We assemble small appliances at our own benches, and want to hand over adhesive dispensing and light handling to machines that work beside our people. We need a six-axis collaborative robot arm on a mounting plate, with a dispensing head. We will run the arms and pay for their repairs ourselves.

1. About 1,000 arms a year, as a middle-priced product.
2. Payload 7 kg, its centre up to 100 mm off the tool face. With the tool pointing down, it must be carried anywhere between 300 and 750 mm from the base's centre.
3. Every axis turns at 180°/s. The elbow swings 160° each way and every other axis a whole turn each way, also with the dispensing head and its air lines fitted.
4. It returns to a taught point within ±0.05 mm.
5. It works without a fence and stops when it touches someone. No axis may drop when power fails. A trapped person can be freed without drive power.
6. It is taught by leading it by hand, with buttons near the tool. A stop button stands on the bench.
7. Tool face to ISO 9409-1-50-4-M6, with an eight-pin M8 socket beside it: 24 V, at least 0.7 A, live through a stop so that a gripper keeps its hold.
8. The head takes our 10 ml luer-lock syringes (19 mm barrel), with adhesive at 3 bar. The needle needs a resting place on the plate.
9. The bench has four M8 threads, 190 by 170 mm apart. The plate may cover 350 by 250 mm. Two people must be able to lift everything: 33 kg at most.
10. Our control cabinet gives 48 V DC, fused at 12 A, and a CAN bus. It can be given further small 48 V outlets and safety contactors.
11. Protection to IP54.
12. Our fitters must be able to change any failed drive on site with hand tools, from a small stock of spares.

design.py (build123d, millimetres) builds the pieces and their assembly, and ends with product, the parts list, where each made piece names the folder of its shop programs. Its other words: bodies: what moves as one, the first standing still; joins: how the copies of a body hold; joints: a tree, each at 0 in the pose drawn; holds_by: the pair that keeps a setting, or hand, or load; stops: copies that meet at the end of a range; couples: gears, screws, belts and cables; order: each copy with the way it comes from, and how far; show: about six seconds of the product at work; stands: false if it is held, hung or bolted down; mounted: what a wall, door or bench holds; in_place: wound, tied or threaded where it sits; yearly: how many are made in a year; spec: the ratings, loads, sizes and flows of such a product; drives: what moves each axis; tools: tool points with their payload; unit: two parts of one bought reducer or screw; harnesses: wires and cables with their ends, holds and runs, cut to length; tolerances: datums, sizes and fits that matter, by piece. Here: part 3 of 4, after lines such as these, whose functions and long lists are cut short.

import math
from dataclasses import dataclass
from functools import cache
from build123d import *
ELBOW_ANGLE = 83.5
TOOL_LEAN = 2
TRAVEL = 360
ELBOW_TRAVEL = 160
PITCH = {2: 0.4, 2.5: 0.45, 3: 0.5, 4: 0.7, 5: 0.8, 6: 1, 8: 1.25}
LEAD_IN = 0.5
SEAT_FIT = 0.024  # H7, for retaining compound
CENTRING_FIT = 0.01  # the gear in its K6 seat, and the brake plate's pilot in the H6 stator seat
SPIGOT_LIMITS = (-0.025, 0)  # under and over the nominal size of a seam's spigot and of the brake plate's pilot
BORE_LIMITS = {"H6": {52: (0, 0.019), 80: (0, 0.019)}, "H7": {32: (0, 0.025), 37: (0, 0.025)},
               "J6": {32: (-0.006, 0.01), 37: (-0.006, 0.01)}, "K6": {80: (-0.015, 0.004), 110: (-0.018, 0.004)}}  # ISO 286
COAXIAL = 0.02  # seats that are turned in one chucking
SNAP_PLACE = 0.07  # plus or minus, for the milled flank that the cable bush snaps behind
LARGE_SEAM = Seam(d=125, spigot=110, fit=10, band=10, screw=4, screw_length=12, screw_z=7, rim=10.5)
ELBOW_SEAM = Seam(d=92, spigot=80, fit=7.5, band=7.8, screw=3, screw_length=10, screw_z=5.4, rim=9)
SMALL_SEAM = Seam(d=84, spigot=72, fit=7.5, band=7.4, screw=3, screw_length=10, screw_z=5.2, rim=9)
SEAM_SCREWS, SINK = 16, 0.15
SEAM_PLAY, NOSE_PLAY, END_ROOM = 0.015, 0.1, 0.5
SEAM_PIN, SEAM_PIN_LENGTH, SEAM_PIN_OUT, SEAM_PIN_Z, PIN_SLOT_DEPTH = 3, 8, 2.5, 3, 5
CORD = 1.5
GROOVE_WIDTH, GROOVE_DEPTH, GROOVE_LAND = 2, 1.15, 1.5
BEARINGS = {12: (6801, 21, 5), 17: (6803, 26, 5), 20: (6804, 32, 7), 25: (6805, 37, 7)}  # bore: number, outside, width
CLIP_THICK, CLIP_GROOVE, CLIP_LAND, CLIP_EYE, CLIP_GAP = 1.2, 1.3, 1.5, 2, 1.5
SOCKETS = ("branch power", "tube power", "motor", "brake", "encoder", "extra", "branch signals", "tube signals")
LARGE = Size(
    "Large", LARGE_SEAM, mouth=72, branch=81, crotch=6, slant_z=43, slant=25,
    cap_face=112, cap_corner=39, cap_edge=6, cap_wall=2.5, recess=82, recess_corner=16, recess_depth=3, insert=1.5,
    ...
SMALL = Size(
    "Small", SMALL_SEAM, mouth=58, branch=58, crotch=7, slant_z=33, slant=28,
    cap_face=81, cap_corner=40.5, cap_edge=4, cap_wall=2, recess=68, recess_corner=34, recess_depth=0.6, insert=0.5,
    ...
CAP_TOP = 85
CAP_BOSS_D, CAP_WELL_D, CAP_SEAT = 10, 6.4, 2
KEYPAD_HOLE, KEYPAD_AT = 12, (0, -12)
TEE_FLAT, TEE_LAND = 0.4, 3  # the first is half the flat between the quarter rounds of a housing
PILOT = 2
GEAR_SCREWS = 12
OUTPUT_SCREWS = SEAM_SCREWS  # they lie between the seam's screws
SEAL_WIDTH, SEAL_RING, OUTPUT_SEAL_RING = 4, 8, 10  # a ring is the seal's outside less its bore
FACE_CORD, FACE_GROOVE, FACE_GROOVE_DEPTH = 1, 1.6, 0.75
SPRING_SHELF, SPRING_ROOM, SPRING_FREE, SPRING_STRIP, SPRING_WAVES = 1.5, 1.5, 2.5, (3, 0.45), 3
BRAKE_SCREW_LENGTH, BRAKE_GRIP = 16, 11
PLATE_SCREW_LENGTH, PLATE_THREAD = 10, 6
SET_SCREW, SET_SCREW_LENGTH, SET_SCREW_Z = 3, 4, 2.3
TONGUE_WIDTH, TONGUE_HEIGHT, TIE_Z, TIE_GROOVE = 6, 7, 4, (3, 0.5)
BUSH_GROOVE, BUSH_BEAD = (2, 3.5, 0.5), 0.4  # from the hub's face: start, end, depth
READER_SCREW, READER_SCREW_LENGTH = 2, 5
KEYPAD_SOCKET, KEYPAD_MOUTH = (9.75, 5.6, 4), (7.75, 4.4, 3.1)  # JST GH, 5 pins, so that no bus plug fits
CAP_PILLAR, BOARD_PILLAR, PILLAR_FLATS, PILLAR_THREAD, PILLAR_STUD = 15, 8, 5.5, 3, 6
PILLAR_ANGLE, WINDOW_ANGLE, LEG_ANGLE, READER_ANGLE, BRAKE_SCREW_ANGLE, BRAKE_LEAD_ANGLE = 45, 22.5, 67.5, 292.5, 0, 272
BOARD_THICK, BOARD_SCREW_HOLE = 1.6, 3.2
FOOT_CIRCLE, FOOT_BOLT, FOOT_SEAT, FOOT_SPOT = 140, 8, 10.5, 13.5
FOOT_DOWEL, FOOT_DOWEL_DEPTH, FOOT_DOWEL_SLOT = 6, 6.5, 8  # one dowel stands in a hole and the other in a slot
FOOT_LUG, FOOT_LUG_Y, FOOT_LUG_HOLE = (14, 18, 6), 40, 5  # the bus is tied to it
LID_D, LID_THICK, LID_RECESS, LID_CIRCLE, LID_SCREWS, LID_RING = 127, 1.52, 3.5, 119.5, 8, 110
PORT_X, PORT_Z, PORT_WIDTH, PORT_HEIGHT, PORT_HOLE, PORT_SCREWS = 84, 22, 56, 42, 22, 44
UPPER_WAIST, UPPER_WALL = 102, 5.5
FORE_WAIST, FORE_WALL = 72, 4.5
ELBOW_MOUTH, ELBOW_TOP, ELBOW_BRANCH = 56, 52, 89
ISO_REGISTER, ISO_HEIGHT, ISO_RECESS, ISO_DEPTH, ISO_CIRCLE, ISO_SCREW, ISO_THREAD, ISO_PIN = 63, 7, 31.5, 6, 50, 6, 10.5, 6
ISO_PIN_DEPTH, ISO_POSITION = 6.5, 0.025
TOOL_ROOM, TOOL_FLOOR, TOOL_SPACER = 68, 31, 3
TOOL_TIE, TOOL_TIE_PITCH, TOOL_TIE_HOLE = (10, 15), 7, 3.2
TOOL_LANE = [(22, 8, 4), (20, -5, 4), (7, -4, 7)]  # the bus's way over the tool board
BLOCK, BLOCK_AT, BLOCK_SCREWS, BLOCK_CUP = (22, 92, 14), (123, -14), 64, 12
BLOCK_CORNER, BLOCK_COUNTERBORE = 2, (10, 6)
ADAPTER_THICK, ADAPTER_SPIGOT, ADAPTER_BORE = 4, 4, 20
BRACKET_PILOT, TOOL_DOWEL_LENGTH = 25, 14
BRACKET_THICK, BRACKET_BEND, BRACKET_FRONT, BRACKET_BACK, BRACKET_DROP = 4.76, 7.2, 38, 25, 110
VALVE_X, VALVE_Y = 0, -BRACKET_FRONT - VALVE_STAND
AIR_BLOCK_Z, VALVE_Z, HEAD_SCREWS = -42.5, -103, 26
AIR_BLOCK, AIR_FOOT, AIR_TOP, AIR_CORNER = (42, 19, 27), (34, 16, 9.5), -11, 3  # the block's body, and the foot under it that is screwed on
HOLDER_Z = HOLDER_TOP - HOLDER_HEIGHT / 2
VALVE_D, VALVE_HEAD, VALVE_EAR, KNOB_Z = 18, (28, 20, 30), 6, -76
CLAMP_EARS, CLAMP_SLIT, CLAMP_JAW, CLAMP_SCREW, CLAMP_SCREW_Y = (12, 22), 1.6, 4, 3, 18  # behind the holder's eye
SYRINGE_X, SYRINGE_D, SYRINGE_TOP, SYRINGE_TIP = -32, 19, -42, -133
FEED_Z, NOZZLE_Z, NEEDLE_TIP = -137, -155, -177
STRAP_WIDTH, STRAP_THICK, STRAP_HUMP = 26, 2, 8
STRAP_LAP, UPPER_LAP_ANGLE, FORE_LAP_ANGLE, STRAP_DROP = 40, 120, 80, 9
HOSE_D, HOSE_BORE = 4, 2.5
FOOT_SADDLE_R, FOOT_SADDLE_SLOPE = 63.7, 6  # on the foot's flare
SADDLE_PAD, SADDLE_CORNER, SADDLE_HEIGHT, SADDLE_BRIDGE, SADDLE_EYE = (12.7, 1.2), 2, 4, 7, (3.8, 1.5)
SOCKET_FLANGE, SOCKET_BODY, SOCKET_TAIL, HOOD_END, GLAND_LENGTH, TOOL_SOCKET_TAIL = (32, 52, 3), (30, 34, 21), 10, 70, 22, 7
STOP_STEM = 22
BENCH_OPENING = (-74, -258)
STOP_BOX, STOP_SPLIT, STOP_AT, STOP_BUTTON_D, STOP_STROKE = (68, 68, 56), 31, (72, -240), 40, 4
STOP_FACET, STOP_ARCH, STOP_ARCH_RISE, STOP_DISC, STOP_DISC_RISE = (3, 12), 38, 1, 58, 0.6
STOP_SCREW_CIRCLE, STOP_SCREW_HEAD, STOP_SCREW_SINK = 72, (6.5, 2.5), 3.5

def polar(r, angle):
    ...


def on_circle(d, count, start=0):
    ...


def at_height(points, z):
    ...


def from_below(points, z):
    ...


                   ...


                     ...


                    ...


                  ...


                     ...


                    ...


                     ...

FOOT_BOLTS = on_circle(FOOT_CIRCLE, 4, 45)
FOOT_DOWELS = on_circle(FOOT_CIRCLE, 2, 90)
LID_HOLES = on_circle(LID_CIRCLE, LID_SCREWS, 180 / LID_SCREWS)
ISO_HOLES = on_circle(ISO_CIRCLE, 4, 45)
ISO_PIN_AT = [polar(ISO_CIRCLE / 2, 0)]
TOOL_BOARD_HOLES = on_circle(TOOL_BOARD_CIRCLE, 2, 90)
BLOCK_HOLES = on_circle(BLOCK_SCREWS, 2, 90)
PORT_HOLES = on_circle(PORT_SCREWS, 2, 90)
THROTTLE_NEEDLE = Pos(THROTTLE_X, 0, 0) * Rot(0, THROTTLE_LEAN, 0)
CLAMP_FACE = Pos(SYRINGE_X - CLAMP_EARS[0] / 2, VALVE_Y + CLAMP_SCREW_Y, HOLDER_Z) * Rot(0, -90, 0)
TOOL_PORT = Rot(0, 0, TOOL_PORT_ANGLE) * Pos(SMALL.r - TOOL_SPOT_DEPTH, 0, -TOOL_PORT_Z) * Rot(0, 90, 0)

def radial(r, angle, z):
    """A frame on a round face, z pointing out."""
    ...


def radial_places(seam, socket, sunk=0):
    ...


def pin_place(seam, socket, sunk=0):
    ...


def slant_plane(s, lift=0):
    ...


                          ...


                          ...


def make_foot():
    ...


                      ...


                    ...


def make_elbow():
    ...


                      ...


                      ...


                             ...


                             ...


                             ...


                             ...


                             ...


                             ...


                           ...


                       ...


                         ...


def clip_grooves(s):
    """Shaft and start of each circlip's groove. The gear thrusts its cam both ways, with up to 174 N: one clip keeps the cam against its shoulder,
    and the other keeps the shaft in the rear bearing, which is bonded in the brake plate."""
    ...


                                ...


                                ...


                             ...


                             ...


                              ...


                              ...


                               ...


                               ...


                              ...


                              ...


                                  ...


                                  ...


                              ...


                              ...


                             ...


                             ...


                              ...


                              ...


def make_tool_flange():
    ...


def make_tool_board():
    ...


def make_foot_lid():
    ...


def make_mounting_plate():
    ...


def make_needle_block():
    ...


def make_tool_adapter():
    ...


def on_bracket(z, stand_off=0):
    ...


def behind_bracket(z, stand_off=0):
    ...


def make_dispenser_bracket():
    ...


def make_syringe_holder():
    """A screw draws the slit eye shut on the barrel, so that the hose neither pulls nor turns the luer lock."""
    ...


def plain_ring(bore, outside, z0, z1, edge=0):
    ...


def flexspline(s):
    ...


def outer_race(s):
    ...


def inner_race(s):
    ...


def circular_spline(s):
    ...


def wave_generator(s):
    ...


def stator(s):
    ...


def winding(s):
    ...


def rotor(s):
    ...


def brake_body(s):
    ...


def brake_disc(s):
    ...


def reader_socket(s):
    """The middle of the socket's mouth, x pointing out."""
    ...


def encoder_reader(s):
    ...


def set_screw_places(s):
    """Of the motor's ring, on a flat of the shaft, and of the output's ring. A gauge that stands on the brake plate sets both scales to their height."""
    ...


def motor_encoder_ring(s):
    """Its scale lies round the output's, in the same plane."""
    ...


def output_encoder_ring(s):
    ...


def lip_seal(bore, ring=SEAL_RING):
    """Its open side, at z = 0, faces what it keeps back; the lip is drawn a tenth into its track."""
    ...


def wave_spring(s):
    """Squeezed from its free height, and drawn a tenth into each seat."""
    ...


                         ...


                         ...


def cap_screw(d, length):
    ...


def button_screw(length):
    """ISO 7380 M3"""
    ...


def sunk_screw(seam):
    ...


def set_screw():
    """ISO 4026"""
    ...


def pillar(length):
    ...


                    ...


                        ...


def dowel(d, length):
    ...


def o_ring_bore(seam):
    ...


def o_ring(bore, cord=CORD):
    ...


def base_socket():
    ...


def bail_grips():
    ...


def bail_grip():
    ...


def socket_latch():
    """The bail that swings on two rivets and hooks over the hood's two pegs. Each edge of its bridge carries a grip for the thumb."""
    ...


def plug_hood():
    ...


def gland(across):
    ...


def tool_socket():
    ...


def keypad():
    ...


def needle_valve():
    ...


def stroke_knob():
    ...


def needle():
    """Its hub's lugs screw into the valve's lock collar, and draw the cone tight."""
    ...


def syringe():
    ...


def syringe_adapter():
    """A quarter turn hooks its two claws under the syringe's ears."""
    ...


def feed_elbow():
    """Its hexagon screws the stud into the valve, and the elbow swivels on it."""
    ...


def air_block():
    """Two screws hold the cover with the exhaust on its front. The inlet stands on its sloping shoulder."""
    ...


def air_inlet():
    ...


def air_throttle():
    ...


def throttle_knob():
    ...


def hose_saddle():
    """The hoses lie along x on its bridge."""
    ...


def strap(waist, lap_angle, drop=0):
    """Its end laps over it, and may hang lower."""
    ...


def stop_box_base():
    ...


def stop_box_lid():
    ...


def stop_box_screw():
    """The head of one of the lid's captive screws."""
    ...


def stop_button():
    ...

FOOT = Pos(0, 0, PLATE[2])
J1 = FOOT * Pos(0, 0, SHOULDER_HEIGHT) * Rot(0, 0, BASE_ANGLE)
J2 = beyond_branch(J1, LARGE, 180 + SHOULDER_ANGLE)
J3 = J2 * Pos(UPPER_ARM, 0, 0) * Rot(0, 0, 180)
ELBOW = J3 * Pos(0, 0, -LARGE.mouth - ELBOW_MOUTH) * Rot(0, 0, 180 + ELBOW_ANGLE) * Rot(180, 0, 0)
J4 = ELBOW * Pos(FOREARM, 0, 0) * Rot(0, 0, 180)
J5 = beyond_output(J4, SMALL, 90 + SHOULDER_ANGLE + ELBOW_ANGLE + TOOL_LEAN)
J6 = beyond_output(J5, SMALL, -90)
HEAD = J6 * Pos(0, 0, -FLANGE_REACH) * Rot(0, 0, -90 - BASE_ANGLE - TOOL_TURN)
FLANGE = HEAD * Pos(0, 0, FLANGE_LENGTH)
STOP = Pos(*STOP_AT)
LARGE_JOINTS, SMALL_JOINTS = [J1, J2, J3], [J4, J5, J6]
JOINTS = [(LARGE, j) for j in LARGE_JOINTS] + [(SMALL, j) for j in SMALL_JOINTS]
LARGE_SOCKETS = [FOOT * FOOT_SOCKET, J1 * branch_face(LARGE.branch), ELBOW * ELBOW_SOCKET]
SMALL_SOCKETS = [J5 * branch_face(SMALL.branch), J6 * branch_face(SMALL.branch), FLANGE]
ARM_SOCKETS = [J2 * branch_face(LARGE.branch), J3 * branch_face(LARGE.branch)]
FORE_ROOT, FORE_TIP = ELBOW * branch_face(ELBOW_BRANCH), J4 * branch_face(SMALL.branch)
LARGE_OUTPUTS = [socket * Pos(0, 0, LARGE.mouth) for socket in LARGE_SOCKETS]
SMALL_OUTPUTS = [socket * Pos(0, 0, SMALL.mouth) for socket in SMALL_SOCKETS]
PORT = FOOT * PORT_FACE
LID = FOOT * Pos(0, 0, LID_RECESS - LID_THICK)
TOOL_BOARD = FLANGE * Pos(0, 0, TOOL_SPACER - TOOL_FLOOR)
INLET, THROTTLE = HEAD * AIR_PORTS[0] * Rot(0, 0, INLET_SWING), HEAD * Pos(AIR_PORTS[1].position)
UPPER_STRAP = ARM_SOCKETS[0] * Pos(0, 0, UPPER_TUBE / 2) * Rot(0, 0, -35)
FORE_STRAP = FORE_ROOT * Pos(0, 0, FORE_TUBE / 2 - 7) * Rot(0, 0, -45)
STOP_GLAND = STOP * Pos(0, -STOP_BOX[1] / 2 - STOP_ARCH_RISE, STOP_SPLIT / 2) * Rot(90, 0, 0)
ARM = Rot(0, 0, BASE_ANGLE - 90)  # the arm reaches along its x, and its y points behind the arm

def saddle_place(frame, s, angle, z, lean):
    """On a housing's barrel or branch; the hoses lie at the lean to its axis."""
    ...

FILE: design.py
# The hoses' tie saddles stand on the far side of the arm: link, carrier and place
SADDLES = {
    "foot": ("foot", "Foot-1", J1 * radial(FOOT_SADDLE_R, 127, -95) * Rot(0, -FOOT_SADDLE_SLOPE, -145)),
    "base": ("turret", "Large housing-1", saddle_place(J1, LARGE, 97, -52, 110)),
    "turret": ("turret", "Large housing-1", saddle_place(LARGE_SOCKETS[1] * Pos(-TEE_LAND, 0, 0), LARGE, 93, -25, 180)),
    "shoulder": ("upper arm", "Large housing-2", saddle_place(J2, LARGE, -93, -56, 185)),
    "elbow": ("upper arm", "Large housing-3", saddle_place(J3, LARGE, -165, -20, -110)),
    "tilt": ("forearm", "Small housing-1", saddle_place(J4, SMALL, -80, -48, 15)),
    "cross": ("inner wrist", "Small housing-2", saddle_place(SMALL_SOCKETS[0], SMALL, 90, -29, -50)),
    "swing": ("inner wrist", "Small housing-2", saddle_place(J5, SMALL, 164, -29, 65)),
    "outer": ("outer wrist", "Small housing-3", saddle_place(J6, SMALL, -94, 10, -40)),
    "roll": ("outer wrist", "Small housing-3", saddle_place(J6, SMALL, -88, -37, 160))}


def each(frames, piece, places=(Pos(),)):
    return [frame * place * piece for frame in frames for place in places]


def lifted(*heights):
    return [Pos(0, 0, z) for z in heights]


def pin_foot(seam):
    return [pin_place(seam, Pos(), SEAM_PIN_LENGTH - SEAM_PIN_OUT)]


if __name__ == "__main__":
    assembly = Compound(children=[
        Pos() * make_mounting_plate(),  # Mounting plate-1
        FOOT * Pos(*BLOCK_AT) * make_needle_block(),  # Needle block-1
        *each([FOOT * Pos(*BLOCK_AT)], cap_screw(5, 16), at_height(BLOCK_HOLES, BLOCK[2] - BLOCK_COUNTERBORE[1])),  # Block screw
        FOOT * make_foot(),  # Foot-1
        *each([FOOT], cap_screw(FOOT_BOLT, 25), at_height(FOOT_BOLTS, FOOT_SEAT)),  # Foot bolt
        *each([FOOT], dowel(FOOT_DOWEL, 2 * FOOT_DOWEL), at_height(FOOT_DOWELS, -FOOT_DOWEL)),  # Foot dowel
        LID * make_foot_lid(),  # Foot lid-1
        FOOT * Pos(0, 0, LID_RECESS + GROOVE_DEPTH / 2) * o_ring(LID_RING),  # Lid O-ring-1
        *each([LID], button_screw(8), from_below(LID_HOLES, 0)),  # Lid screw
        PORT * base_socket(),  # Base socket-1
        PORT * socket_latch(),  # Socket bail-1
        *each([PORT], bail_grip(), bail_grips()),  # Bail grip
        PORT * plug_hood(),  # Plug hood-1
        PORT * Pos(0, 0, HOOD_END) * gland(22),  # Hood gland-1
        *each([PORT], cap_screw(3, 10), at_height(PORT_HOLES, SOCKET_FLANGE[2])),  # Socket screw
        *each(LARGE_JOINTS, make_large_housing()),  # Large housing
        *each(LARGE_JOINTS, make_large_cap()),  # Large cap
        *each(LARGE_JOINTS, make_large_cap_gasket(), [slant_plane(LARGE).location]),  # Large cap gasket
        *each(LARGE_JOINTS, button_screw(8), at_height(pillar_holes(LARGE), LARGE.boss_z + CAP_SEAT)),  # Large cap screw
        *each(LARGE_SOCKETS, make_large_joint_band()),  # Large joint band
        *each(LARGE_JOINTS, stator(LARGE)),  # Large stator
        *each(LARGE_JOINTS, winding(LARGE)),  # Large winding
        *each(LARGE_JOINTS, rotor(LARGE)),  # Large rotor
        *each(LARGE_JOINTS, make_large_motor_shaft()),  # Large motor shaft
        *each(LARGE_JOINTS, make_large_rotor_sleeve()),  # Large rotor sleeve
        *each(LARGE_JOINTS, bearing_inner(LARGE.journal), lifted(LARGE.front_z, LARGE.rear_z)),  # Large bearing inner ring
        *each(LARGE_JOINTS, bearing_outer(LARGE.journal), lifted(LARGE.front_z, LARGE.rear_z)),  # Large bearing outer ring
        *each(LARGE_JOINTS, wave_spring(LARGE)),  # Large wave washer
        *each(LARGE_JOINTS, lip_seal(LARGE.journal), lifted(LARGE.hub_front)),  # Large shaft seal
        *each(LARGE_OUTPUTS, lip_seal(LARGE.nose_d), from_below([(0, 0)], LARGE.nose_z)),  # Large nose seal
        *each(LARGE_JOINTS, lip_seal(LARGE.land_d, OUTPUT_SEAL_RING), lifted(LARGE.seal_z)),  # Large output seal
        *each(LARGE_JOINTS, o_ring(LARGE.gear_ring, FACE_CORD), lifted(LARGE.gear_z + FACE_GROOVE_DEPTH / 2)),  # Large gear O-ring
        *each(LARGE_OUTPUTS, o_ring(LARGE.spline_ring, FACE_CORD), lifted(LARGE.output_z - FACE_GROOVE_DEPTH / 2)),  # Large spline O-ring
        *each(LARGE_JOINTS, wave_generator(LARGE)),  # Large wave generator
        *each(LARGE_JOINTS, cam_circlip(LARGE)),  # Large cam circlip
        *each(LARGE_JOINTS, bearing_circlip(LARGE)),  # Large bearing circlip
        *each(LARGE_JOINTS, flexspline(LARGE)),  # Large flexspline
        *each(LARGE_JOINTS, outer_race(LARGE)),  # Large outer race
        *each(LARGE_OUTPUTS, inner_race(LARGE)),  # Large inner race
        *each(LARGE_OUTPUTS, circular_spline(LARGE)),  # Large circular spline
        *each(LARGE_JOINTS, cap_screw(LARGE.gear_screw, LARGE.gear_screw_length), from_below(gear_holes(LARGE), LARGE.gear_z - LARGE.gear_rim)),  # Large gear screw
        *each(LARGE_OUTPUTS, make_large_output_flange()),  # Large output flange
        *each(LARGE_OUTPUTS, cap_screw(LARGE.gear_screw, LARGE.output_screw_length), from_below(output_holes(LARGE), LARGE.output_z - LARGE.web)),  # Large output screw
        *each(LARGE_OUTPUTS, make_large_cable_tube()),  # Large cable tube
        *each(LARGE_OUTPUTS, make_large_cable_bush()),  # Large cable bush
        *each(LARGE_JOINTS, make_large_cable_spout()),  # Large cable spout
        *each(LARGE_JOINTS, bearing_inner(LARGE.tube_d), lifted(LARGE.tube_bearing_z)),  # Large tube bearing inner ring
        *each(LARGE_JOINTS, bearing_outer(LARGE.tube_d), lifted(LARGE.tube_bearing_z)),  # Large tube bearing outer ring
        *each(LARGE_JOINTS, make_large_brake_plate()),  # Large brake plate
        *each(LARGE_JOINTS, cap_screw(LARGE.plate_screw, PLATE_SCREW_LENGTH), at_height(plate_holes(LARGE), LARGE.carrier_z)),  # Large plate screw
        *each(LARGE_JOINTS, brake_body(LARGE)),  # Large brake
        *each(LARGE_JOINTS, brake_disc(LARGE)),  # Large brake disc
        *each(LARGE_JOINTS, cap_screw(LARGE.plate_screw, BRAKE_SCREW_LENGTH), at_height(brake_holes(LARGE), LARGE.brake_z + BRAKE_GRIP)),  # Large brake screw
        *each(LARGE_JOINTS, motor_encoder_ring(LARGE)),  # Large motor encoder ring
        *each(LARGE_JOINTS, output_encoder_ring(LARGE)),  # Large output encoder ring
        *each(LARGE_JOINTS, set_screw(), set_screw_places(LARGE)),  # Large ring screw
        *each(LARGE_JOINTS, encoder_reader(LARGE)),  # Large encoder reader
        *each(LARGE_JOINTS, cap_screw(READER_SCREW, READER_SCREW_LENGTH), from_below(reader_holes(LARGE), LARGE.reader_z)),  # Large reader screw
        *each(LARGE_JOINTS, make_large_encoder_carrier()),  # Large encoder carrier
        *each(LARGE_JOINTS, cap_screw(PILLAR_THREAD, LARGE.carrier_screw_length), at_height(leg_holes(LARGE), LARGE.deck_z)),  # Large carrier screw
        *each(LARGE_JOINTS, make_large_drive_board(), lifted(LARGE.board_z)),  # Large drive board
        *each(SMALL_JOINTS, make_small_housing()),  # Small housing
        *each(SMALL_JOINTS, make_small_cap()),  # Small cap
        *each(SMALL_JOINTS, make_small_cap_gasket(), [slant_plane(SMALL).location]),  # Small cap gasket
        *each(SMALL_JOINTS, button_screw(8), at_height(pillar_holes(SMALL), SMALL.boss_z + CAP_SEAT)),  # Small cap screw
        *each(SMALL_SOCKETS, make_small_joint_band()),  # Small joint band
        *each(SMALL_JOINTS, stator(SMALL)),  # Small stator
        *each(SMALL_JOINTS, winding(SMALL)),  # Small winding
        *each(SMALL_JOINTS, rotor(SMALL)),  # Small rotor
        *each(SMALL_JOINTS, make_small_motor_shaft()),  # Small motor shaft
        *each(SMALL_JOINTS, make_small_rotor_sleeve()),  # Small rotor sleeve
        *each(SMALL_JOINTS, bearing_inner(SMALL.journal), lifted(SMALL.front_z, SMALL.rear_z)),  # Small bearing inner ring
        *each(SMALL_JOINTS, bearing_outer(SMALL.journal), lifted(SMALL.front_z, SMALL.rear_z)),  # Small bearing outer ring
        *each(SMALL_JOINTS, wave_spring(SMALL)),  # Small wave washer
        *each(SMALL_JOINTS, lip_seal(SMALL.journal), lifted(SMALL.hub_front)),  # Small shaft seal
        *each(SMALL_OUTPUTS, lip_seal(SMALL.nose_d), from_below([(0, 0)], SMALL.nose_z)),  # Small nose seal
        *each(SMALL_JOINTS, lip_seal(SMALL.land_d, OUTPUT_SEAL_RING), lifted(SMALL.seal_z)),  # Small output seal
        *each(SMALL_JOINTS, o_ring(SMALL.gear_ring, FACE_CORD), lifted(SMALL.gear_z + FACE_GROOVE_DEPTH / 2)),  # Small gear O-ring
        *each(SMALL_OUTPUTS, o_ring(SMALL.spline_ring, FACE_CORD), lifted(SMALL.output_z - FACE_GROOVE_DEPTH / 2)),  # Small spline O-ring
        *each(SMALL_JOINTS, wave_generator(SMALL)),  # Small wave generator
        *each(SMALL_JOINTS, cam_circlip(SMALL)),  # Small cam circlip
        *each(SMALL_JOINTS, bearing_circlip(SMALL)),  # Small bearing circlip
        *each(SMALL_JOINTS, flexspline(SMALL)),  # Small flexspline
        *each(SMALL_JOINTS, outer_race(SMALL)),  # Small outer race
        *each(SMALL_OUTPUTS, inner_race(SMALL)),  # Small inner race
        *each(SMALL_OUTPUTS, circular_spline(SMALL)),  # Small circular spline
        *each(SMALL_JOINTS, cap_screw(SMALL.gear_screw, SMALL.gear_screw_length), from_below(gear_holes(SMALL), SMALL.gear_z - SMALL.gear_rim)),  # Small gear screw
        *each(SMALL_OUTPUTS, make_small_output_flange()),  # Small output flange
        *each(SMALL_OUTPUTS, cap_screw(SMALL.gear_screw, SMALL.output_screw_length), from_below(output_holes(SMALL), SMALL.output_z - SMALL.web)),  # Small output screw
        *each(SMALL_OUTPUTS, make_small_cable_tube()),  # Small cable tube
        *each(SMALL_OUTPUTS, make_small_cable_bush()),  # Small cable bush
        *each(SMALL_JOINTS, make_small_cable_spout()),  # Small cable spout
        *each(SMALL_JOINTS, bearing_inner(SMALL.tube_d), lifted(SMALL.tube_bearing_z)),  # Small tube bearing inner ring
        *each(SMALL_JOINTS, bearing_outer(SMALL.tube_d), lifted(SMALL.tube_bearing_z)),  # Small tube bearing outer ring
        *each(SMALL_JOINTS, make_small_brake_plate()),  # Small brake plate
        *each(SMALL_JOINTS, cap_screw(SMALL.plate_screw, PLATE_SCREW_LENGTH), at_height(plate_holes(SMALL), SMALL.carrier_z)),  # Small plate screw
        *each(SMALL_JOINTS, brake_body(SMALL)),  # Small brake
        *each(SMALL_JOINTS, brake_disc(SMALL)),  # Small brake disc
        *each(SMALL_JOINTS, cap_screw(SMALL.plate_screw, BRAKE_SCREW_LENGTH), at_height(brake_holes(SMALL), SMALL.brake_z + BRAKE_GRIP)),  # Small brake screw
        *each(SMALL_JOINTS, motor_encoder_ring(SMALL)),  # Small motor encoder ring
        *each(SMALL_JOINTS, output_encoder_ring(SMALL)),  # Small output encoder ring
        *each(SMALL_JOINTS, set_screw(), set_screw_places(SMALL)),  # Small ring screw
        *each(SMALL_JOINTS, encoder_reader(SMALL)),  # Small encoder reader
        *each(SMALL_JOINTS, cap_screw(READER_SCREW, READER_SCREW_LENGTH), from_below(reader_holes(SMALL), SMALL.reader_z)),  # Small reader screw
        *each(SMALL_JOINTS, make_small_encoder_carrier()),  # Small encoder carrier
        *each(SMALL_JOINTS, cap_screw(PILLAR_THREAD, SMALL.carrier_screw_length), at_height(leg_holes(SMALL), SMALL.deck_z)),  # Small carrier screw
        *each(SMALL_JOINTS, make_small_drive_board(), lifted(SMALL.board_z)),  # Small drive board
        *each([j * p for s, j in JOINTS for p in at_height(pillar_holes(s), s.deck_z)], pillar(BOARD_PILLAR)),  # Board pillar
        *each([j * p for s, j in JOINTS for p in at_height(pillar_holes(s), s.board_top)], pillar(CAP_PILLAR)),  # Cap pillar
        *each(LARGE_JOINTS + [ELBOW * Pos(0, 0, ELBOW_TOP - CAP_TOP)], make_large_cap_insert(), lifted(CAP_TOP - LARGE.recess_depth)),  # Large cap insert
        *each([J4, J5], make_small_cap_insert(), lifted(CAP_TOP - SMALL.recess_depth)),  # Small cap insert
        J6 * Pos(0, 0, CAP_TOP - SMALL.recess_depth) * keypad(),  # Keypad-1
        ARM_SOCKETS[0] * make_upper_arm(),  # Upper arm-1
        ELBOW * make_elbow(),  # Elbow-1
        FORE_ROOT * make_forearm(),  # Forearm-1
        *each(ARM_SOCKETS, make_upper_arm_band()),  # Upper arm band
        FORE_ROOT * make_elbow_band(),  # Elbow band-1
        FORE_TIP * make_forearm_band(),  # Forearm band-1
        *each(LARGE_SOCKETS + ARM_SOCKETS, sunk_screw(LARGE_SEAM), radial_places(LARGE_SEAM, Pos(), SINK)),  # Large seam screw
        *each(SMALL_SOCKETS + [FORE_TIP], sunk_screw(SMALL_SEAM), radial_places(SMALL_SEAM, Pos(), SINK)),  # Small seam screw
        *each([FORE_ROOT], sunk_screw(ELBOW_SEAM), radial_places(ELBOW_SEAM, Pos(), SINK)),  # Elbow seam screw
        *each(LARGE_SOCKETS + ARM_SOCKETS, dowel(SEAM_PIN, SEAM_PIN_LENGTH), pin_foot(LARGE_SEAM)),  # Large seam pin
        *each(SMALL_SOCKETS + [FORE_TIP], dowel(SEAM_PIN, SEAM_PIN_LENGTH), pin_foot(SMALL_SEAM)),  # Small seam pin
        *each([FORE_ROOT], dowel(SEAM_PIN, SEAM_PIN_LENGTH), pin_foot(ELBOW_SEAM)),  # Elbow seam pin
        *each(LARGE_SOCKETS + ARM_SOCKETS, o_ring(o_ring_bore(LARGE_SEAM)), lifted(-LARGE_SEAM.groove_z)),  # Large O-ring
        *each(SMALL_SOCKETS + [FORE_TIP], o_ring(o_ring_bore(SMALL_SEAM)), lifted(-SMALL_SEAM.groove_z)),  # Small O-ring
        *each([FORE_ROOT], o_ring(o_ring_bore(ELBOW_SEAM)), lifted(-ELBOW_SEAM.groove_z)),  # Elbow O-ring
        FLANGE * make_tool_flange(),  # Tool flange-1
        TOOL_BOARD * make_tool_board(),  # Tool board-1
        *each([TOOL_BOARD], cap_screw(3, 10), at_height(TOOL_BOARD_HOLES, BOARD_THICK)),  # Tool board screw
        *each([TOOL_BOARD], plain_ring(BOARD_SCREW_HOLE, 6, -TOOL_SPACER, 0), at_height(TOOL_BOARD_HOLES, 0)),  # Tool board spacer

        FLANGE * TOOL_PORT * tool_socket(),  # Tool socket-1
        HEAD * make_tool_adapter(),  # Tool adapter-1
        *each([HEAD], dowel(ISO_PIN, TOOL_DOWEL_LENGTH), at_height(ISO_PIN_AT, -ADAPTER_THICK - ADAPTER_SPIGOT)),  # Tool dowel
        HEAD * make_dispenser_bracket(),  # Dispenser bracket-1
        *each([HEAD], cap_screw(ISO_SCREW, 16), from_below(ISO_HOLES, -ADAPTER_THICK - BRACKET_THICK)),  # Tool screw
        HEAD * air_block(),  # Air block-1
        INLET * air_inlet(),  # Air inlet-1
        THROTTLE * air_throttle(),  # Air throttle-1
        THROTTLE * THROTTLE_NEEDLE * throttle_knob(),  # Throttle knob-1
        *each([HEAD], cap_screw(4, 20), on_bracket(AIR_BLOCK_Z, AIR_FOOT[1])),  # Air block screw
        HEAD * make_syringe_holder(),  # Syringe holder-1
        *each([HEAD], cap_screw(4, 14), behind_bracket(HOLDER_Z, BRACKET_THICK)),  # Holder screw
        *each([HEAD], cap_screw(CLAMP_SCREW, CLAMP_EARS[0]), [CLAMP_FACE]),  # Clamp screw
        HEAD * needle_valve(),  # Dispensing valve-1
        HEAD * Pos(VALVE_X, VALVE_Y, KNOB_Z) * stroke_knob(),  # Valve crown-1
        *each([HEAD], cap_screw(4, 10), on_bracket(VALVE_Z, VALVE_EAR)),  # Valve screw
        HEAD * Pos(VALVE_X, VALVE_Y, NOZZLE_Z) * needle(),  # Needle-1
        HEAD * Pos(SYRINGE_X, VALVE_Y, FEED_Z) * feed_elbow(),  # Feed elbow-1
        HEAD * Pos(SYRINGE_X, VALVE_Y, 0) * syringe(),  # Syringe-1
        HEAD * Pos(SYRINGE_X, VALVE_Y, SYRINGE_TOP) * syringe_adapter(),  # Syringe adapter-1
        UPPER_STRAP * strap(UPPER_WAIST, UPPER_LAP_ANGLE, STRAP_DROP),  # Upper strap-1
        FORE_STRAP * strap(FORE_WAIST + 0.8, FORE_LAP_ANGLE),  # Forearm strap-1
        *each([place for _, _, place in SADDLES.values()], hose_saddle()),  # Hose saddle
        STOP * stop_box_base(),  # Stop box base-1
        STOP * stop_box_lid(),  # Stop box lid-1
        STOP * plain_ring(STOP_STEM + 0.2, STOP_STEM + 7, STOP_BOX[2] + STOP_DISC_RISE, STOP_BOX[2] + 9, LEAD_IN),  # Stop bezel-1
        *each([STOP], stop_box_screw(), at_height(on_circle(STOP_SCREW_CIRCLE, 4, 45), STOP_BOX[2] - STOP_SCREW_SINK)),  # Stop box screw
        STOP * stop_button(),  # Stop button-1
        STOP_GLAND * gland(22),  # Stop box gland-1
    ])


# ================================================================ the product
def point(frame, x=0, y=0, z=0):
    return [round(v, 3) for v in (frame * Pos(x, y, z)).position]


def way(frame, x=0, y=0, z=1):
    return [round(v, 6) for v in ((frame * Pos(x, y, z)).position - frame.position).normalized()]


def made(name, material, finish, **more):
    return {name: {"folder": name.lower().replace(" ", "_"), "material": material, "finish": finish, **more}}


def unit(label, parts):
    """The parts of one bought unit: name, then material, finish, grams and any threads."""
    return {name: {"bought": label, "material": material, "finish": finish, "grams": grams, **({"threads": threads} if threads else {})}
            for name, (material, finish, grams, *threads) in parts.items()}


def thread(male, d, start, end, pitch=None):
    return {"male": male, "d": d, "pitch": pitch or PITCH[d], "from": list(start), "to": list(end)}


def iso_face_tolerances(z, pin_depth):
    register, pin = [0, ISO_RECESS / 2, z + ADAPTER_SPIGOT / 2], [*ISO_PIN_AT[0], z + pin_depth / 2]
    return {"datums": [[0, ISO_CIRCLE / 2, z], register], "features": [{"at": at, "position": ISO_POSITION} for at in (register, pin)]}


def limited(d, limits, z, drawn=0, **more):
    """A round face of nominal size d at the height z, with its limits counted from the modelled size, d + drawn."""
    return {"at": [-(d + drawn) / 2, 0, z], "size": [round(limit - drawn, 3) for limit in limits], **more}


def limited_bore(d, fit, z, drawn=0, **more): return limited(d, BORE_LIMITS[fit][d], z, drawn, **more)
def limited_spigot(seam, z, way): return limited(seam.spigot, SPIGOT_LIMITS, z + way * seam.fit / 2, -SEAM_PLAY)


def arm_tolerances(length, root, tip):
    near, far = limited_spigot(root, 0, -1), limited_spigot(tip, length, 1)
    return {"datums": [[-root.rebate_r, 0, 0], near["at"]], "features": [near, far]}


def joint_tolerances(s):
    """The output's spigot, and the seats that centre the wave generator in the gear."""
    snap = {"at": [(BUSH_GROOVE[2] - s.flange_hub) / 2, 0, s.flange_z + BUSH_GROOVE[0]], "place": SNAP_PLACE}
    gear_seat = limited_bore(s.gear_d, "K6", s.gear_z - s.gear_rim / 4)
    front_seat = limited_bore(s.bearing_d, "J6", (s.front_z + s.hub_z) / 2, position=COAXIAL)
    pilot = limited(s.stator_d, SPIGOT_LIMITS, s.sleeve_top - PILOT / 2, -CENTRING_FIT)
    rear_seat = limited_bore(s.bearing_d, "H7", s.sleeve_top, SEAT_FIT, position=COAXIAL)
    return {f"{s.name} output flange": {"features": [limited_spigot(s.seam, -s.mouth, -1), snap]},
            f"{s.name} housing": {"datums": [[-s.gear_circle / 2, 0, s.gear_z], gear_seat["at"], [s.branch - s.seam.fit / 2, 0, 0]],
                                  "features": [gear_seat, front_seat, limited_bore(s.stator_d, "H6", s.rear_z)]},
            f"{s.name} brake plate": {"datums": [[-s.pillar_r, 0, s.sleeve_top], pilot["at"], [*plate_holes(s)[0], (s.sleeve_top + s.carrier_z) / 2]],
                                      "features": [pilot, rear_seat]}}


def copies(name, count, batch=0):
    return [f"{name}-{batch * count + k + 1}" for k in range(count)]


def put(names, frame, side=1, travel=40):
    return {"put": [names] if isinstance(names, str) else names, "from": way(frame, z=side), "travel": travel}


GREY, WHITE, BLUE = "#9a9da3 paint", "#ebebe8 paint", "#1f2378 plastic"
# Every casting is heat treated to T6 before it is machined, for the threads that it carries.
CAST, BAR, SHEET = "aluminium A356", "aluminium 6061-T6", "aluminium 5052-H32"
STEEL, RACE = "alloy steel 42CrMo4", "bearing steel 100Cr6"
# Seven kilograms, centred 100 mm off the flange, ask 18 Nm of a wrist.
# The level arm with its full load asks the shoulder's gear for nearly its highest mean torque; that pose is the end of the load chart.
CATALOGUE = {
    LARGE: dict(gear="strain wave reducer SHG-25-120-2SH with sealed crossed roller bearing, 87 Nm at 2000 rpm, 140 Nm mean, 217 Nm peak",
                gear_grams=(140, 470, 330, 180, 200),
                motor="frameless servo motor 80 x 25, 48 V 600 W, 1.6 Nm", motor_grams=(400, 260, 200),
                brake="spring-applied brake 72 mm, 1.8 Nm, 48 V 4 W", brake_grams=(360, 25), encoder_grams=(16, 48, 27)),
    SMALL: dict(gear="strain wave reducer SHG-17-100-2SH with sealed crossed roller bearing, 31 Nm at 2000 rpm, 51 Nm mean, 70 Nm peak",
                gear_grams=(80, 190, 155, 75, 70),
                motor="frameless servo motor 52 x 16, 48 V 95 W, 0.3 Nm", motor_grams=(105, 70, 45),
                brake="spring-applied brake 48 mm, 0.32 Nm, 48 V 2 W", brake_grams=(125, 8), encoder_grams=(8, 23, 15))}


def joint_pieces(s, paint, cap_colour):
    n, c = s.name, CATALOGUE[s]
    gear, motor, brake, encoder = c["gear_grams"], c["motor_grams"], c["brake_grams"], c["encoder_grams"]
    bearing, tube_bearing = (f"BEARING {BEARINGS[bore][0]}" for bore in (s.journal, s.tube_d))
    pieces = {
        **made(f"{n} housing", CAST, paint),
        **made(f"{n} cap", "PC-ABS", cap_colour),
        **made(f"{n} cap insert", "PC", cap_colour),
        **made(f"{n} cap gasket", "foam", cap_colour),
        **made(f"{n} joint band", "silicone", BLUE),
        **made(f"{n} output flange", "aluminium 7075-T6", "aluminium"),
        **made(f"{n} cable tube", "stainless steel 304", "stainless steel"),
        **made(f"{n} cable bush", "acetal (POM)", "white plastic"),
        **made(f"{n} cable spout", "acetal (POM)", "white plastic"),
        **made(f"{n} motor shaft", STEEL, "steel"),
        **made(f"{n} rotor sleeve", "stainless steel 304", "stainless steel"),
        **made(f"{n} brake plate", BAR, "aluminium"),
        **made(f"{n} encoder carrier", BAR, "aluminium"),
        **made(f"{n} drive board", "FR4", "black plastic"),
        **unit(c["gear"], {f"{n} flexspline": (STEEL, "steel", gear[0]), f"{n} outer race": (RACE, "steel", gear[1]),
                           f"{n} inner race": (RACE, "steel", gear[2]), f"{n} circular spline": ("ductile iron", "blackened steel", gear[3]),
                           f"{n} wave generator": (RACE, "steel", gear[4])}),
        **unit(c["motor"], {f"{n} stator": ("electrical steel M270-35A", "blackened steel", motor[0]), f"{n} winding": ("copper", "copper", motor[1]),
                            f"{n} rotor": ("steel C45", "chrome", motor[2])}),
        **unit(c["brake"], {f"{n} brake": ("steel C45", "zinc steel", brake[0]), f"{n} brake disc": ("steel C45", "blackened steel", brake[1])}),
        **unit(f"dual absolute magnetic encoder {s.motor_ring_d} mm, 17 and 20 bit, with a turn counter that keeps its count without power, 5 V", {
            f"{n} encoder reader": ("FR4", "green plastic", encoder[0]), f"{n} motor encoder ring": ("stainless steel 430", "blackened steel", encoder[1]),
            f"{n} output encoder ring": ("stainless steel 430", "blackened steel", encoder[2])}),
        **unit(f"radial shaft seal {s.journal}x{s.journal + SEAL_RING}x{SEAL_WIDTH} NBR", {f"{n} shaft seal": ("rubber NBR", "black rubber", 2)}),
        **unit(f"radial shaft seal {s.nose_d}x{s.nose_d + SEAL_RING}x{SEAL_WIDTH} NBR", {f"{n} nose seal": ("rubber NBR", "black rubber", 2)}),
        **unit(f"radial shaft seal {s.land_d}x{s.mouth_d}x{SEAL_WIDTH} NBR", {f"{n} output seal": ("rubber NBR", "black rubber", round(s.land_d / 10))}),
        **unit(f"wave spring washer for a {s.bearing_d} mm bearing, {SPRING_STRIP[1]} strip, {SPRING_FREE} high when free", {f"{n} wave washer": ("spring steel", "blackened steel", 1)}),
        **{f"{n} {place} circlip": {"bought": f"circlip DIN 471 {d}x{CLIP_THICK}", "material": "spring steel", "finish": "blackened steel", "flexible": True}
           for place, (d, _) in zip(("cam", "bearing"), clip_grooves(s))},
        f"{n} bearing inner ring": {"bought": bearing},
        f"{n} bearing outer ring": {"bought": bearing},
        f"{n} tube bearing inner ring": {"bought": tube_bearing},
        f"{n} tube bearing outer ring": {"bought": tube_bearing},
        f"{n} gear O-ring": {"bought": f"ORING {s.gear_ring}x{FACE_CORD}", "material": "rubber NBR"},
        f"{n} spline O-ring": {"bought": f"ORING {s.spline_ring}x{FACE_CORD}", "material": "rubber NBR"},
        f"{n} gear screw": {"bought": f"ISO4762 M{s.gear_screw}x{s.gear_screw_length}"},
        f"{n} output screw": {"bought": f"ISO4762 M{s.gear_screw}x{s.output_screw_length}"},
        f"{n} plate screw": {"bought": f"ISO4762 M{s.plate_screw}x{PLATE_SCREW_LENGTH}"},
        f"{n} brake screw": {"bought": f"ISO4762 M{s.plate_screw}x{BRAKE_SCREW_LENGTH}"},
        f"{n} ring screw": {"bought": f"ISO4026 M{SET_SCREW}x{SET_SCREW_LENGTH}"},
        f"{n} reader screw": {"bought": f"ISO4762 M{READER_SCREW}x{READER_SCREW_LENGTH}"},
        f"{n} carrier screw": {"bought": f"ISO4762 M{PILLAR_THREAD}x{s.carrier_screw_length}"},
        f"{n} cap screw": {"bought": "ISO7380 M3x8"}}
    pieces[f"{n} wave washer"]["flexible"] = True
    pieces[f"{n} circular spline"]["threads"] = [thread(False, s.gear_screw, (*p, s.output_z), (*p, s.output_z + s.spline_width)) for p in output_holes(s)]
    for ring, place in zip(("motor", "output"), set_screw_places(s)):
        pieces[f"{n} {ring} encoder ring"]["threads"] = [thread(False, SET_SCREW, point(place), point(place, z=-SET_SCREW_LENGTH))]
    return pieces


def seam_pieces(name, seam):
    return {f"{name} O-ring": {"bought": f"ORING {o_ring_bore(seam)}x{CORD}", "material": "rubber NBR"},
            f"{name} seam screw": {"bought": f"ISO10642 M{seam.screw}x{seam.screw_length}"},
            f"{name} seam pin": {"bought": f"ISO2338 {SEAM_PIN}x{SEAM_PIN_LENGTH}"}}


def pillar_piece(name, length):
    return {name: {"bought": f"hexagon spacer M3x{length}, male and female", "material": "brass C360", "finish": "brass",
                   "threads": [thread(True, PILLAR_THREAD, (0, 0, 0), (0, 0, -PILLAR_STUD)),
                               thread(False, PILLAR_THREAD, (0, 0, length), (0, 0, length - PILLAR_STUD - 1))]}}


class Module:
    """The copies of one joint, their joins and their order of assembly. It is changed whole; the bus's plugs pass its tube."""

    def __init__(self, index, name, housed_in, output_on):
        self.index, self.name, self.housed_in, self.output_on = index, name, housed_in, output_on
        self.size, self.frame = JOINTS[index]

    def __call__(self, *parts):
        names = [f"{self.size.name} {part}-{self.index % 3 + 1}" for part in parts]
        return names if len(names) > 1 else names[0]

    def several(self, part, count):
        return copies(f"{self.size.name} {part}", count, self.index % 3)

    def pillars(self, tier):
        return copies(f"{tier} pillar", 4, self.index)

    def fixed(self):
        return [*self("housing", "cap", "cap gasket", "brake plate", "encoder carrier", "drive board", "flexspline", "outer race", "stator", "winding", "brake",
                      "encoder reader", "shaft seal", "output seal", "gear O-ring", "wave washer", "tube bearing outer ring", "cable spout"), self.cover(),
                *self.several("bearing outer ring", 2), *self.several("gear screw", GEAR_SCREWS), *self.several("plate screw", 4), *self.several("brake screw", 3),
                *self.several("reader screw", 3), *self.several("carrier screw", 4), *self.several("cap screw", 4), *self.pillars("Board"), *self.pillars("Cap")]

    def output(self):
        return [*self("inner race", "circular spline", "output flange", "cable tube", "cable bush", "output encoder ring", "nose seal", "spline O-ring", "tube bearing inner ring"),
                self.several("ring screw", 2)[1], *self.several("output screw", OUTPUT_SCREWS)]

    def spinning(self):
        return [*self("motor shaft", "rotor", "rotor sleeve", "wave generator", "cam circlip", "bearing circlip", "brake disc", "motor encoder ring"),
                self.several("ring screw", 2)[0], *self.several("bearing inner ring", 2)]

    def cover(self):
        return "Keypad-1" if self.frame is J6 else self("cap insert")

    def joins(self):
        """With the two encoder rings unscrewed, the output side and the brake come off; with its circlip off, the wave generator is drawn with a puller."""
        shaft, flange = self("motor shaft", "output flange")
        return [[*self("stator", "housing"), "glue"], [*self("cap gasket", "housing"), "glue"],
                [self.several("bearing outer ring", 2)[1], self("brake plate"), "glue"], [*self("tube bearing outer ring", "encoder carrier"), "glue"],
                [self.cover(), self("cap"), "glue"],  # self-adhesive, and peeled off to reach the cap's screws
                [self("cable tube"), flange, "glue"], [self("rotor sleeve"), shaft, "glue"], [self("cable bush"), flange, "snap"],
                *[[name, shaft, "snap"] for name in self("cam circlip", "bearing circlip")],
                *[[name, self("housing"), "press"] for name in self("shaft seal", "output seal")],
                *[[name, flange, "press"] for name in self("nose seal", "seam pin")],
                *[[name, shaft, "press"] for name in self("rotor", "wave generator") + self.several("bearing inner ring", 2)]]

    def build(self):
        f, s = self.frame, self.size
        front, rear = map(list, zip(self.several("bearing inner ring", 2), self.several("bearing outer ring", 2)))
        set_screws = [put(screw, f * place, 1, 20) for screw, place in zip(self.several("ring screw", 2), set_screw_places(s))]
        return {"group": f"{self.name} joint", "steps": [
            {"put": [self("housing")]}, put(self("stator", "winding"), f, 1, 110), put(self("shaft seal"), f, -1, 60), put(self("wave washer"), f, 1, 120),
            {"group": f"{self.name} shaft", "steps": [
                {"put": [self("motor shaft")]}, put(self("rotor"), f, 1, 70), put(self("rotor sleeve"), f, 1, 50), put(front, f, -1, 55), put(rear, f, 1, 40),
                put(self("bearing circlip"), f)]},
            put(f"@{self.name} shaft", f, 1, 160), put(self("brake plate"), f, 1, 80), put(self.several("plate screw", 4), f),
            put(self("brake", "brake disc"), f, 1, 70), put(self.several("brake screw", 3), f), put(self("gear O-ring"), f, -1),
            put(self("flexspline", "outer race", "inner race", "circular spline", "wave generator"), f, -1, 60), put(self.several("gear screw", GEAR_SCREWS), f, -1, 50),
            put(self("cam circlip"), f, -1, 15), put(self("output seal"), f, -1, 20),
            {"group": f"{self.name} output", "steps": [
                {"put": [self("output flange")]}, press_pin(self("seam pin"), s.seam, (LARGE_SOCKETS + SMALL_SOCKETS)[self.index]),
                put(self("nose seal"), f, 1, 20), put(self("spline O-ring"), f, 1, 20), put(self("cable tube"), f, 1, 20), put(self("cable bush"), f, -1, 15)]},
            put(f"@{self.name} output", f, -1, 150), put(self.several("output screw", OUTPUT_SCREWS), f, -1),
            put(self("motor encoder ring"), f), set_screws[0], put(self("output encoder ring"), f), set_screws[1],
            {"group": f"{self.name} carrier", "steps": [
                {"put": [self("encoder carrier")]}, put(self("cable spout"), f, -1, 60), put(self("tube bearing inner ring", "tube bearing outer ring"), f, -1, 45),
                put(self("encoder reader"), f, -1), put(self.several("reader screw", 3), f, -1), put(self.pillars("Board"), f)]},
            put(f"@{self.name} carrier", f, 1, 70), put(self.several("carrier screw", 4), f, 1, 50), put(self("drive board"), f), put(self.pillars("Cap"), f)]}

    def close(self):
        return [put(self("cap gasket"), self.frame, 1, 80), put(self("cap"), self.frame, 1, 80), put(self.several("cap screw", 4), self.frame, 1, 20),
                put(self.cover(), self.frame, 1, 10)]


def seam_copies(name, batch, band):
    return [*copies(f"{name} seam screw", SEAM_SCREWS, batch), f"{name} seam pin-{batch + 1}", f"{name} O-ring-{batch + 1}", band]


def press_pin(name, seam, socket):
    return put(name, pin_place(seam, socket), 1, 15)


def twist_on(name, x, side, travel):
    return {**put(name, HEAD, side, travel), "turn": {"at": point(HEAD, x, VALVE_Y), "axis": way(HEAD, z=side), "angle": 90}}


def stretch_on(name):
    return {"put": [name], "in_place": "opened"}  # a closed rubber ring, stretched over the end


def screw_seam(name, seam, batch, socket, band):
    screws = zip(copies(f"{name} seam screw", SEAM_SCREWS, batch), radial_places(seam, socket))
    return [*(put(screw, place, 1, 20) for screw, place in screws), stretch_on(band)]


def with_o_ring(group, name):
    return {**group, "steps": [*group["steps"], stretch_on(name)]}


def saddles_of(link):
    return [SADDLE_COPIES[name] for name, (on, _, _) in SADDLES.items() if on == link]


def upright(base, shoulder, elbow):
    """A pose in which the needle points straight down, and the head keeps its heading."""
    return {"base": base, "shoulder": shoulder, "elbow": elbow, "wrist tilt": shoulder + elbow - TOOL_LEAN, "wrist swing": 0, "tool roll": -base}


MODULES = M1, M2, M3, M4, M5, M6 = [
    Module(0, "base", "turret", "foot"), Module(1, "shoulder", "upper arm", "turret"), Module(2, "elbow", "upper arm", "forearm"),
    Module(3, "wrist tilt", "forearm", "inner wrist"), Module(4, "wrist swing", "inner wrist", "outer wrist"), Module(5, "tool roll", "outer wrist", "tool")]
LINKS = ["foot", "turret", "upper arm", "forearm", "inner wrist", "outer wrist", "tool"]
RANGES = [[-TRAVEL, TRAVEL]] * 2 + [[-ELBOW_TRAVEL - ELBOW_ANGLE, ELBOW_TRAVEL - ELBOW_ANGLE]] + [[-TRAVEL, TRAVEL]] * 3
AIR_UNIT = ["Air block-1", "Air inlet-1", "Air throttle-1", "Throttle knob-1"]
SADDLE_COPIES = dict(zip(SADDLES, copies("Hose saddle", len(SADDLES))))
STOP_UNIT = ["Stop box base-1", "Stop box lid-1", "Stop bezel-1", "Stop button-1", "Stop box gland-1", *copies("Stop box screw", 4)]
DISPENSER = ["Tool adapter-1", "Tool dowel-1", "Dispenser bracket-1", *copies("Tool screw", 4), *AIR_UNIT, *copies("Air block screw", 2), "Syringe holder-1",
             *copies("Holder screw", 2), "Clamp screw-1", "Dispensing valve-1", "Valve crown-1", *copies("Valve screw", 2), "Needle-1", "Feed elbow-1", "Syringe-1",
             "Syringe adapter-1"]
HEAD_FRONT, HEAD_LEFT = HEAD * Rot(90, 0, 0), HEAD * Rot(0, -90, 0)


# ================================================================ wiring
# Three 48 V rails and the CAN pair come from the cabinet and run from board to board. The cable's outer screen earths the foot through the base socket.
# +48V feeds only the bridges (J3: 12 A large, 2.5 A small). The cabinet has the braking resistor, on the arm's side of its contactors, and a 12 A slow
#   fuse (two AWG20 wires a pole, in the solder cups of XT30 plugs), and plans its moves to 20 A for a second at most. The elbow's board fuses the wrist
#   at 5 A (AWG22, Micro-Fit plugs).
# AUX, 0.7 A and fused at 1 A (AWG26, JST GH), stays on through a stop. It feeds each board's 12 V gate supply, 5 V (encoders, J5: 0.1 A) and 3.3 V
#   (processor, CAN, keypad), and the tool board, which makes 24 V, 0.8 A for the tool socket.
# RUN, 0.4 A and fused at 1 A (AWG26, JST GH), feeds the brakes (J4: 0.1 A) and enables the gate drivers. No motor and no processor can feed it.
# The stop button's two contacts (24 V, 0.1 A) hold the cabinet's safety relay, for a stop of category 1: the drives ramp down along the path, watched
#   by the encoders; at standstill, on leaving the ramp, or after 0.6 s at the latest, two contactors cut +48V and RUN, so that the gates are off and the
#   brakes shut. A hold-to-run button on the cabinet feeds RUN without +48V, to free one axis at a time by hand.
def end(copy, by, frame, at=(0, 0, 0), out=(0, 0, 1), row=(0, 1, 0)):
    return {"on": copy, "by": by, "at": point(frame, *at), "out": way(frame, *out), "row": way(frame, *row)}


def board_end(board, ref, threaded=False):
    return {"board": board, "ref": ref, **({"fitted_in_place": True} if threaded else {})}


def plug(m, socket, threaded=False):
    return board_end(m("drive board"), f"J{SOCKETS.index(socket) + 1}", threaded)


def pin_to_pin(nets, colours, size, amps):
    return [[net, f"a.{pin}", f"b.{pin}", f"AWG{size} silicone {colour}", amps] for pin, (net, colour) in enumerate(zip(nets.split(), colours.split()), 1)]


def lead(name, after, a, b, length, points, wires):
    return {"name": name, "after": after, "ends": {"a": a, "b": b}, "runs": [["a", length, *points, "b"]], "wires": wires}


def joint_leads(m):
    """From the motor, the brake and the encoder round the board's flats to their sockets"""
    s, f, board = m.size, m.frame, m("drive board")
    size, amps, lengths = (16, 12, (70, 70, 45)) if s is LARGE else (22, 2.5, (85, 60, 45))
    motor = end(m("winding"), "lead", f, (0, s.lead_r, s.stator_z + s.stack + s.winding), (0, 0.4, 1), (1, 0, 0))
    brake = end(m("brake"), "lead", f * Rot(0, 0, BRAKE_LEAD_ANGLE), (s.brake_d / 2, 0, s.brake_z + BRAKE_GRIP), (1, 0, 0))
    reader = end(m("encoder reader"), "JST GH 6", f * reader_socket(s), out=(1, 0, 0))
    return [lead(f"{m.name} motor", board, motor, plug(m, "motor", threaded=True), lengths[0], [in_way(m, 90, z) for z in (s.ring_z, s.board_z - 3)],
                 pin_to_pin("U V W", "red white black", size, amps)),
            lead(f"{m.name} brake", board, brake, plug(m, "brake"), lengths[1], [in_way(m, BRAKE_LEAD_ANGLE, z) for z in (s.reader_z, s.board_z + 10)],
                 pin_to_pin("COIL BRAKE", "red blue", 26, 0.1)),
            lead(f"{m.name} encoder", m("encoder reader"), reader, {**plug(m, "encoder"), "after": board}, lengths[2],
                 [in_way(m, READER_ANGLE, z) for z in (s.board_z, s.board_z + 10)],
                 pin_to_pin("+5V GND SCK MISO CS1 CS2", "red black yellow green blue white", 28, 0.1))]


def in_way(m, angle, z): return point(m.frame, *polar(m.size.way_r, angle), z)
def up_the_tube(m): return [point(m.frame, z=z) for z in (m.size.flange_z, 0, m.size.deck_z)]
def to_the_branch(m): return [in_way(m, LEG_ANGLE + 190, 12), in_way(m, 290, 0), in_way(m, 325, 0), point(m.frame, m.size.r + 4)]


@dataclass(frozen=True)
class Gauge:
    """The power wires of a bus: their size, how many lie side by side in each pole, the fuse, and the radius of the whole bundle."""
    awg: int
    wires: int
    amps: float
    r: float


# A whole turn over only the stretch on the axis, from the bush to the tie, twists a large joint's bus by 2360 degrees a metre and a wrist's by 2760.
# Fine-stranded PTFE wire bears 2550 as AWG20 and 2990 as AWG22.
TRUNK, WRIST, LAST = Gauge(20, 2, 12, 2.4), Gauge(22, 1, 5, 2), Gauge(22, 1, 1, 1.7)


def bus_end(plugs, tails, holder, frame, at, along):
    """The power plug and the signal plug, the length and way to each, and the tie before them."""
    return {"plugs": plugs, "tails": tails, "tie": {"tie": holder, "at": point(frame, *at), "along": way(frame, *along)}}


def branch_end(m, gauge):
    """Tied to the carrier's leg on the low side of the rim, where it lies open with the cap off."""
    s, angle = m.size, LEG_ANGLE + 180
    tails = [[length, in_way(m, angle, s.board_z)] for length in ((34, 56) if s is LARGE else (57, 45))]
    return bus_end([plug(m, "branch power"), plug(m, "branch signals")], tails, m("encoder carrier"), m.frame,
                   (*polar(s.sleeve_d / 2 + gauge.r, angle), s.ring_z + 4), (0, 0, 1))


def tube_end(m, gauge):
    """Tied to the spout's tongue, straight above the tube."""
    s, power = m.size, plug(m, "extra" if m is M3 else "tube power")
    return bus_end([power, plug(m, "tube signals")], [[40], [24]] if s is LARGE else [[44], [29]], m("cable spout"), m.frame,
                   (s.throat / 2 - gauge.r, 0, s.board_top + TIE_Z), (0, 0, 1))


def bus(name, after, gauge, a, run, b, plus="+48V"):
    """Loose fine-stranded wires and a twisted pair in a slack braid. The joint twists them between two ties, so that nothing moves at the plugs.
    The CAN pair has no jacket, and a lay of 15 mm, which a whole turn of the joint changes by an eighth at most."""
    ends, runs, pins = {}, [{"via": ["tie a", *run, "tie b"], "cover": "braid"}], []
    for key, side in (("a", a), ("b", b)):
        for end_name, connector, tail in zip((key, f"{key}2"), side["plugs"], side["tails"]):
            ends[end_name] = connector
            runs.append([f"tie {key}", *tail, end_name])
        pins.append({net: (key, k) if k < 3 or f"{key}2" not in ends else (f"{key}2", k - 2) for k, net in enumerate(("GND", plus, "AUX", "CANH", "CANL", "RUN"), 1)})
    start, stop = pins
    share = gauge.amps / gauge.wires
    cores = [("GND", gauge.awg, share, "black"), (plus, gauge.awg, share, "red")] * gauge.wires + [("AUX", 26, 1, "orange"), ("RUN", 26, 1, "violet")]
    if gauge is LAST:  # the tool board takes only AUX, at its power plug
        start["AUX"], cores = start[plus], cores[::2]
    cores += [("CANH", 26, 0.05, "twisted pair yellow"), ("CANL", 26, 0.05, "twisted pair green")]
    return {"name": f"{name} bus", "after": after, "ends": ends, "holds": {"tie a": a["tie"], "tie b": b["tie"]}, "runs": runs,
            "wires": [[net, "{}.{}".format(*start[net]), "{}.{}".format(*stop[net]), f"AWG{size} PTFE flex {kind}", amps] for net, size, amps, kind in cores]}


# These leads are crimped to the contacts of the base socket
FOOT_END = bus_end([end("Base socket-1", "lead", PORT, (0, 0, -SOCKET_TAIL), (0, 0, -1))], [[90]], "Foot-1", FOOT, (0, FOOT_LUG_Y - TRUNK.r, PORT_Z), (1, 0, 0))
TOOL_END = bus_end([board_end("Tool board-1", ref) for ref in ("J1", "J3")], [[16], [17]], "Tool board-1", TOOL_BOARD,
                   (*TOOL_TIE, BOARD_THICK + LAST.r), (1, 0, 0))


def bench_end(x, y, lean):
    return {"by": "open", "at": [BENCH_OPENING[0] + x, BENCH_OPENING[1] + y, 1], "out": way(Pos(), *lean)}


def strap_hold(copy, frame, waist):
    return {"by": copy, "at": point(frame, (waist + STRAP_HUMP) / 2 + 0.4), "along": way(frame)}


def saddle_hold(name):
    place = SADDLES[name][2]
    return {"tie": SADDLE_COPIES[name], "at": point(place, z=SADDLE_HEIGHT + HOSE_D), "along": way(place, 1, 0, 0)}


def led(*places):
    """Where the fitter leads the hoses, in the arm's frame."""
    return [point(ARM, *p) for p in places]


def hose(a, b, d=HOSE_D, bore=HOSE_BORE):
    return {"kind": f"black PU hose {d}x{bore}", "d": d, "from": a, "to": b}


HARNESSES = [
    *[harness for m in MODULES for harness in joint_leads(m)],
    bus("base", "@base joint", TRUNK, FOOT_END,
        [310, *(point(FOOT, *p) for p in ((30, 26, 22), (40, -4, 22), (22, -24, 26), (3, -9, 42))), *up_the_tube(M1)], tube_end(M1, TRUNK)),
    bus("shoulder", "@shoulder joint", TRUNK, branch_end(M1, TRUNK),
        [305, *(in_way(M1, *p) for p in ((250, 5), (275, -18), (315, -18))), point(J1, LARGE.r - 4, -5, -3), *up_the_tube(M2)], tube_end(M2, TRUNK)),
    bus("upper arm", "@elbow joint", TRUNK, branch_end(M2, TRUNK), [560, *to_the_branch(M2), *to_the_branch(M3)[::-1]], branch_end(M3, TRUNK)),
    bus("forearm", "@wrist tilt joint", WRIST, branch_end(M4, WRIST),
        [575, *to_the_branch(M4), point(ELBOW, ELBOW_BRANCH), point(ELBOW, 18, 0, -14), *up_the_tube(M3)], tube_end(M3, WRIST), plus="+48V>WRIST"),
    bus("inner wrist", "@wrist swing joint", WRIST, branch_end(M5, WRIST), [225, *to_the_branch(M5), *up_the_tube(M4)[1:]], tube_end(M4, WRIST)),
    bus("outer wrist", "@tool roll joint", WRIST, branch_end(M6, WRIST), [225, *to_the_branch(M6), *up_the_tube(M5)[1:]], tube_end(M5, WRIST)),
    bus("tool", "@tool roll joint", LAST, TOOL_END, [185, *(point(TOOL_BOARD, *p) for p in TOOL_LANE), *up_the_tube(M6)], tube_end(M6, LAST)),
    lead("tool socket", "Tool socket-1", end("Tool socket-1", "lead", FLANGE * TOOL_PORT, (0, 0, -TOOL_SOCKET_TAIL), (0, 0, -1)),
         board_end("Tool board-1", "J2", threaded=True), 41, [point(FLANGE, -14, -15, -11)],
         pin_to_pin("A B DI2 DI1 +24V DO2 DO1 GND", "white brown green yellow grey pink blue red", 28, 0.8)),
    lead("keypad", "@flange", end("Keypad-1", "JST GH 5", J6, (*KEYPAD_AT, CAP_TOP - SMALL.recess_depth - KEYPAD_SOCKET[2]), (0, 0, -1), (1, 0, 0)),
         plug(M6, "extra"), 45, [point(J6, 16, -8, 70)], pin_to_pin("LAMP GND KEY1 KEY2", "red black yellow green", 30, 0.01)),
    # Both cables pass their glands to screw terminals, and go on under the bench to the cabinet
    {"name": "supply", "ends": {"a": end("Hood gland-1", "mould", PORT, (0, 0, HOOD_END + GLAND_LENGTH)), "b": bench_end(-12, 0, (-0.8, 0.4))},
     "runs": [["a", 435, [-275, -25, 36], [-262, -115, 38], [-170, -189, 40], "b"]],
     "cables": [{"kind": "2x2.5 + 2x0.34 + 1x2x0.25 screened robot cable, the CAN pair twisted under a screen of its own", "d": 10, "from": "a", "to": "b", "amps": 12}]},
    {"name": "stop", "ends": {"a": end("Stop box gland-1", "mould", STOP_GLAND, (0, 0, GLAND_LENGTH)), "b": bench_end(0, -14, (0, -0.5))},
     "runs": [["a", 210, [33, -332, 4], [-27, -319, 8], "b"]],
     "cables": [{"kind": "4x0.5 control cable", "d": 6, "from": "a", "to": "b", "amps": 0.1}]},
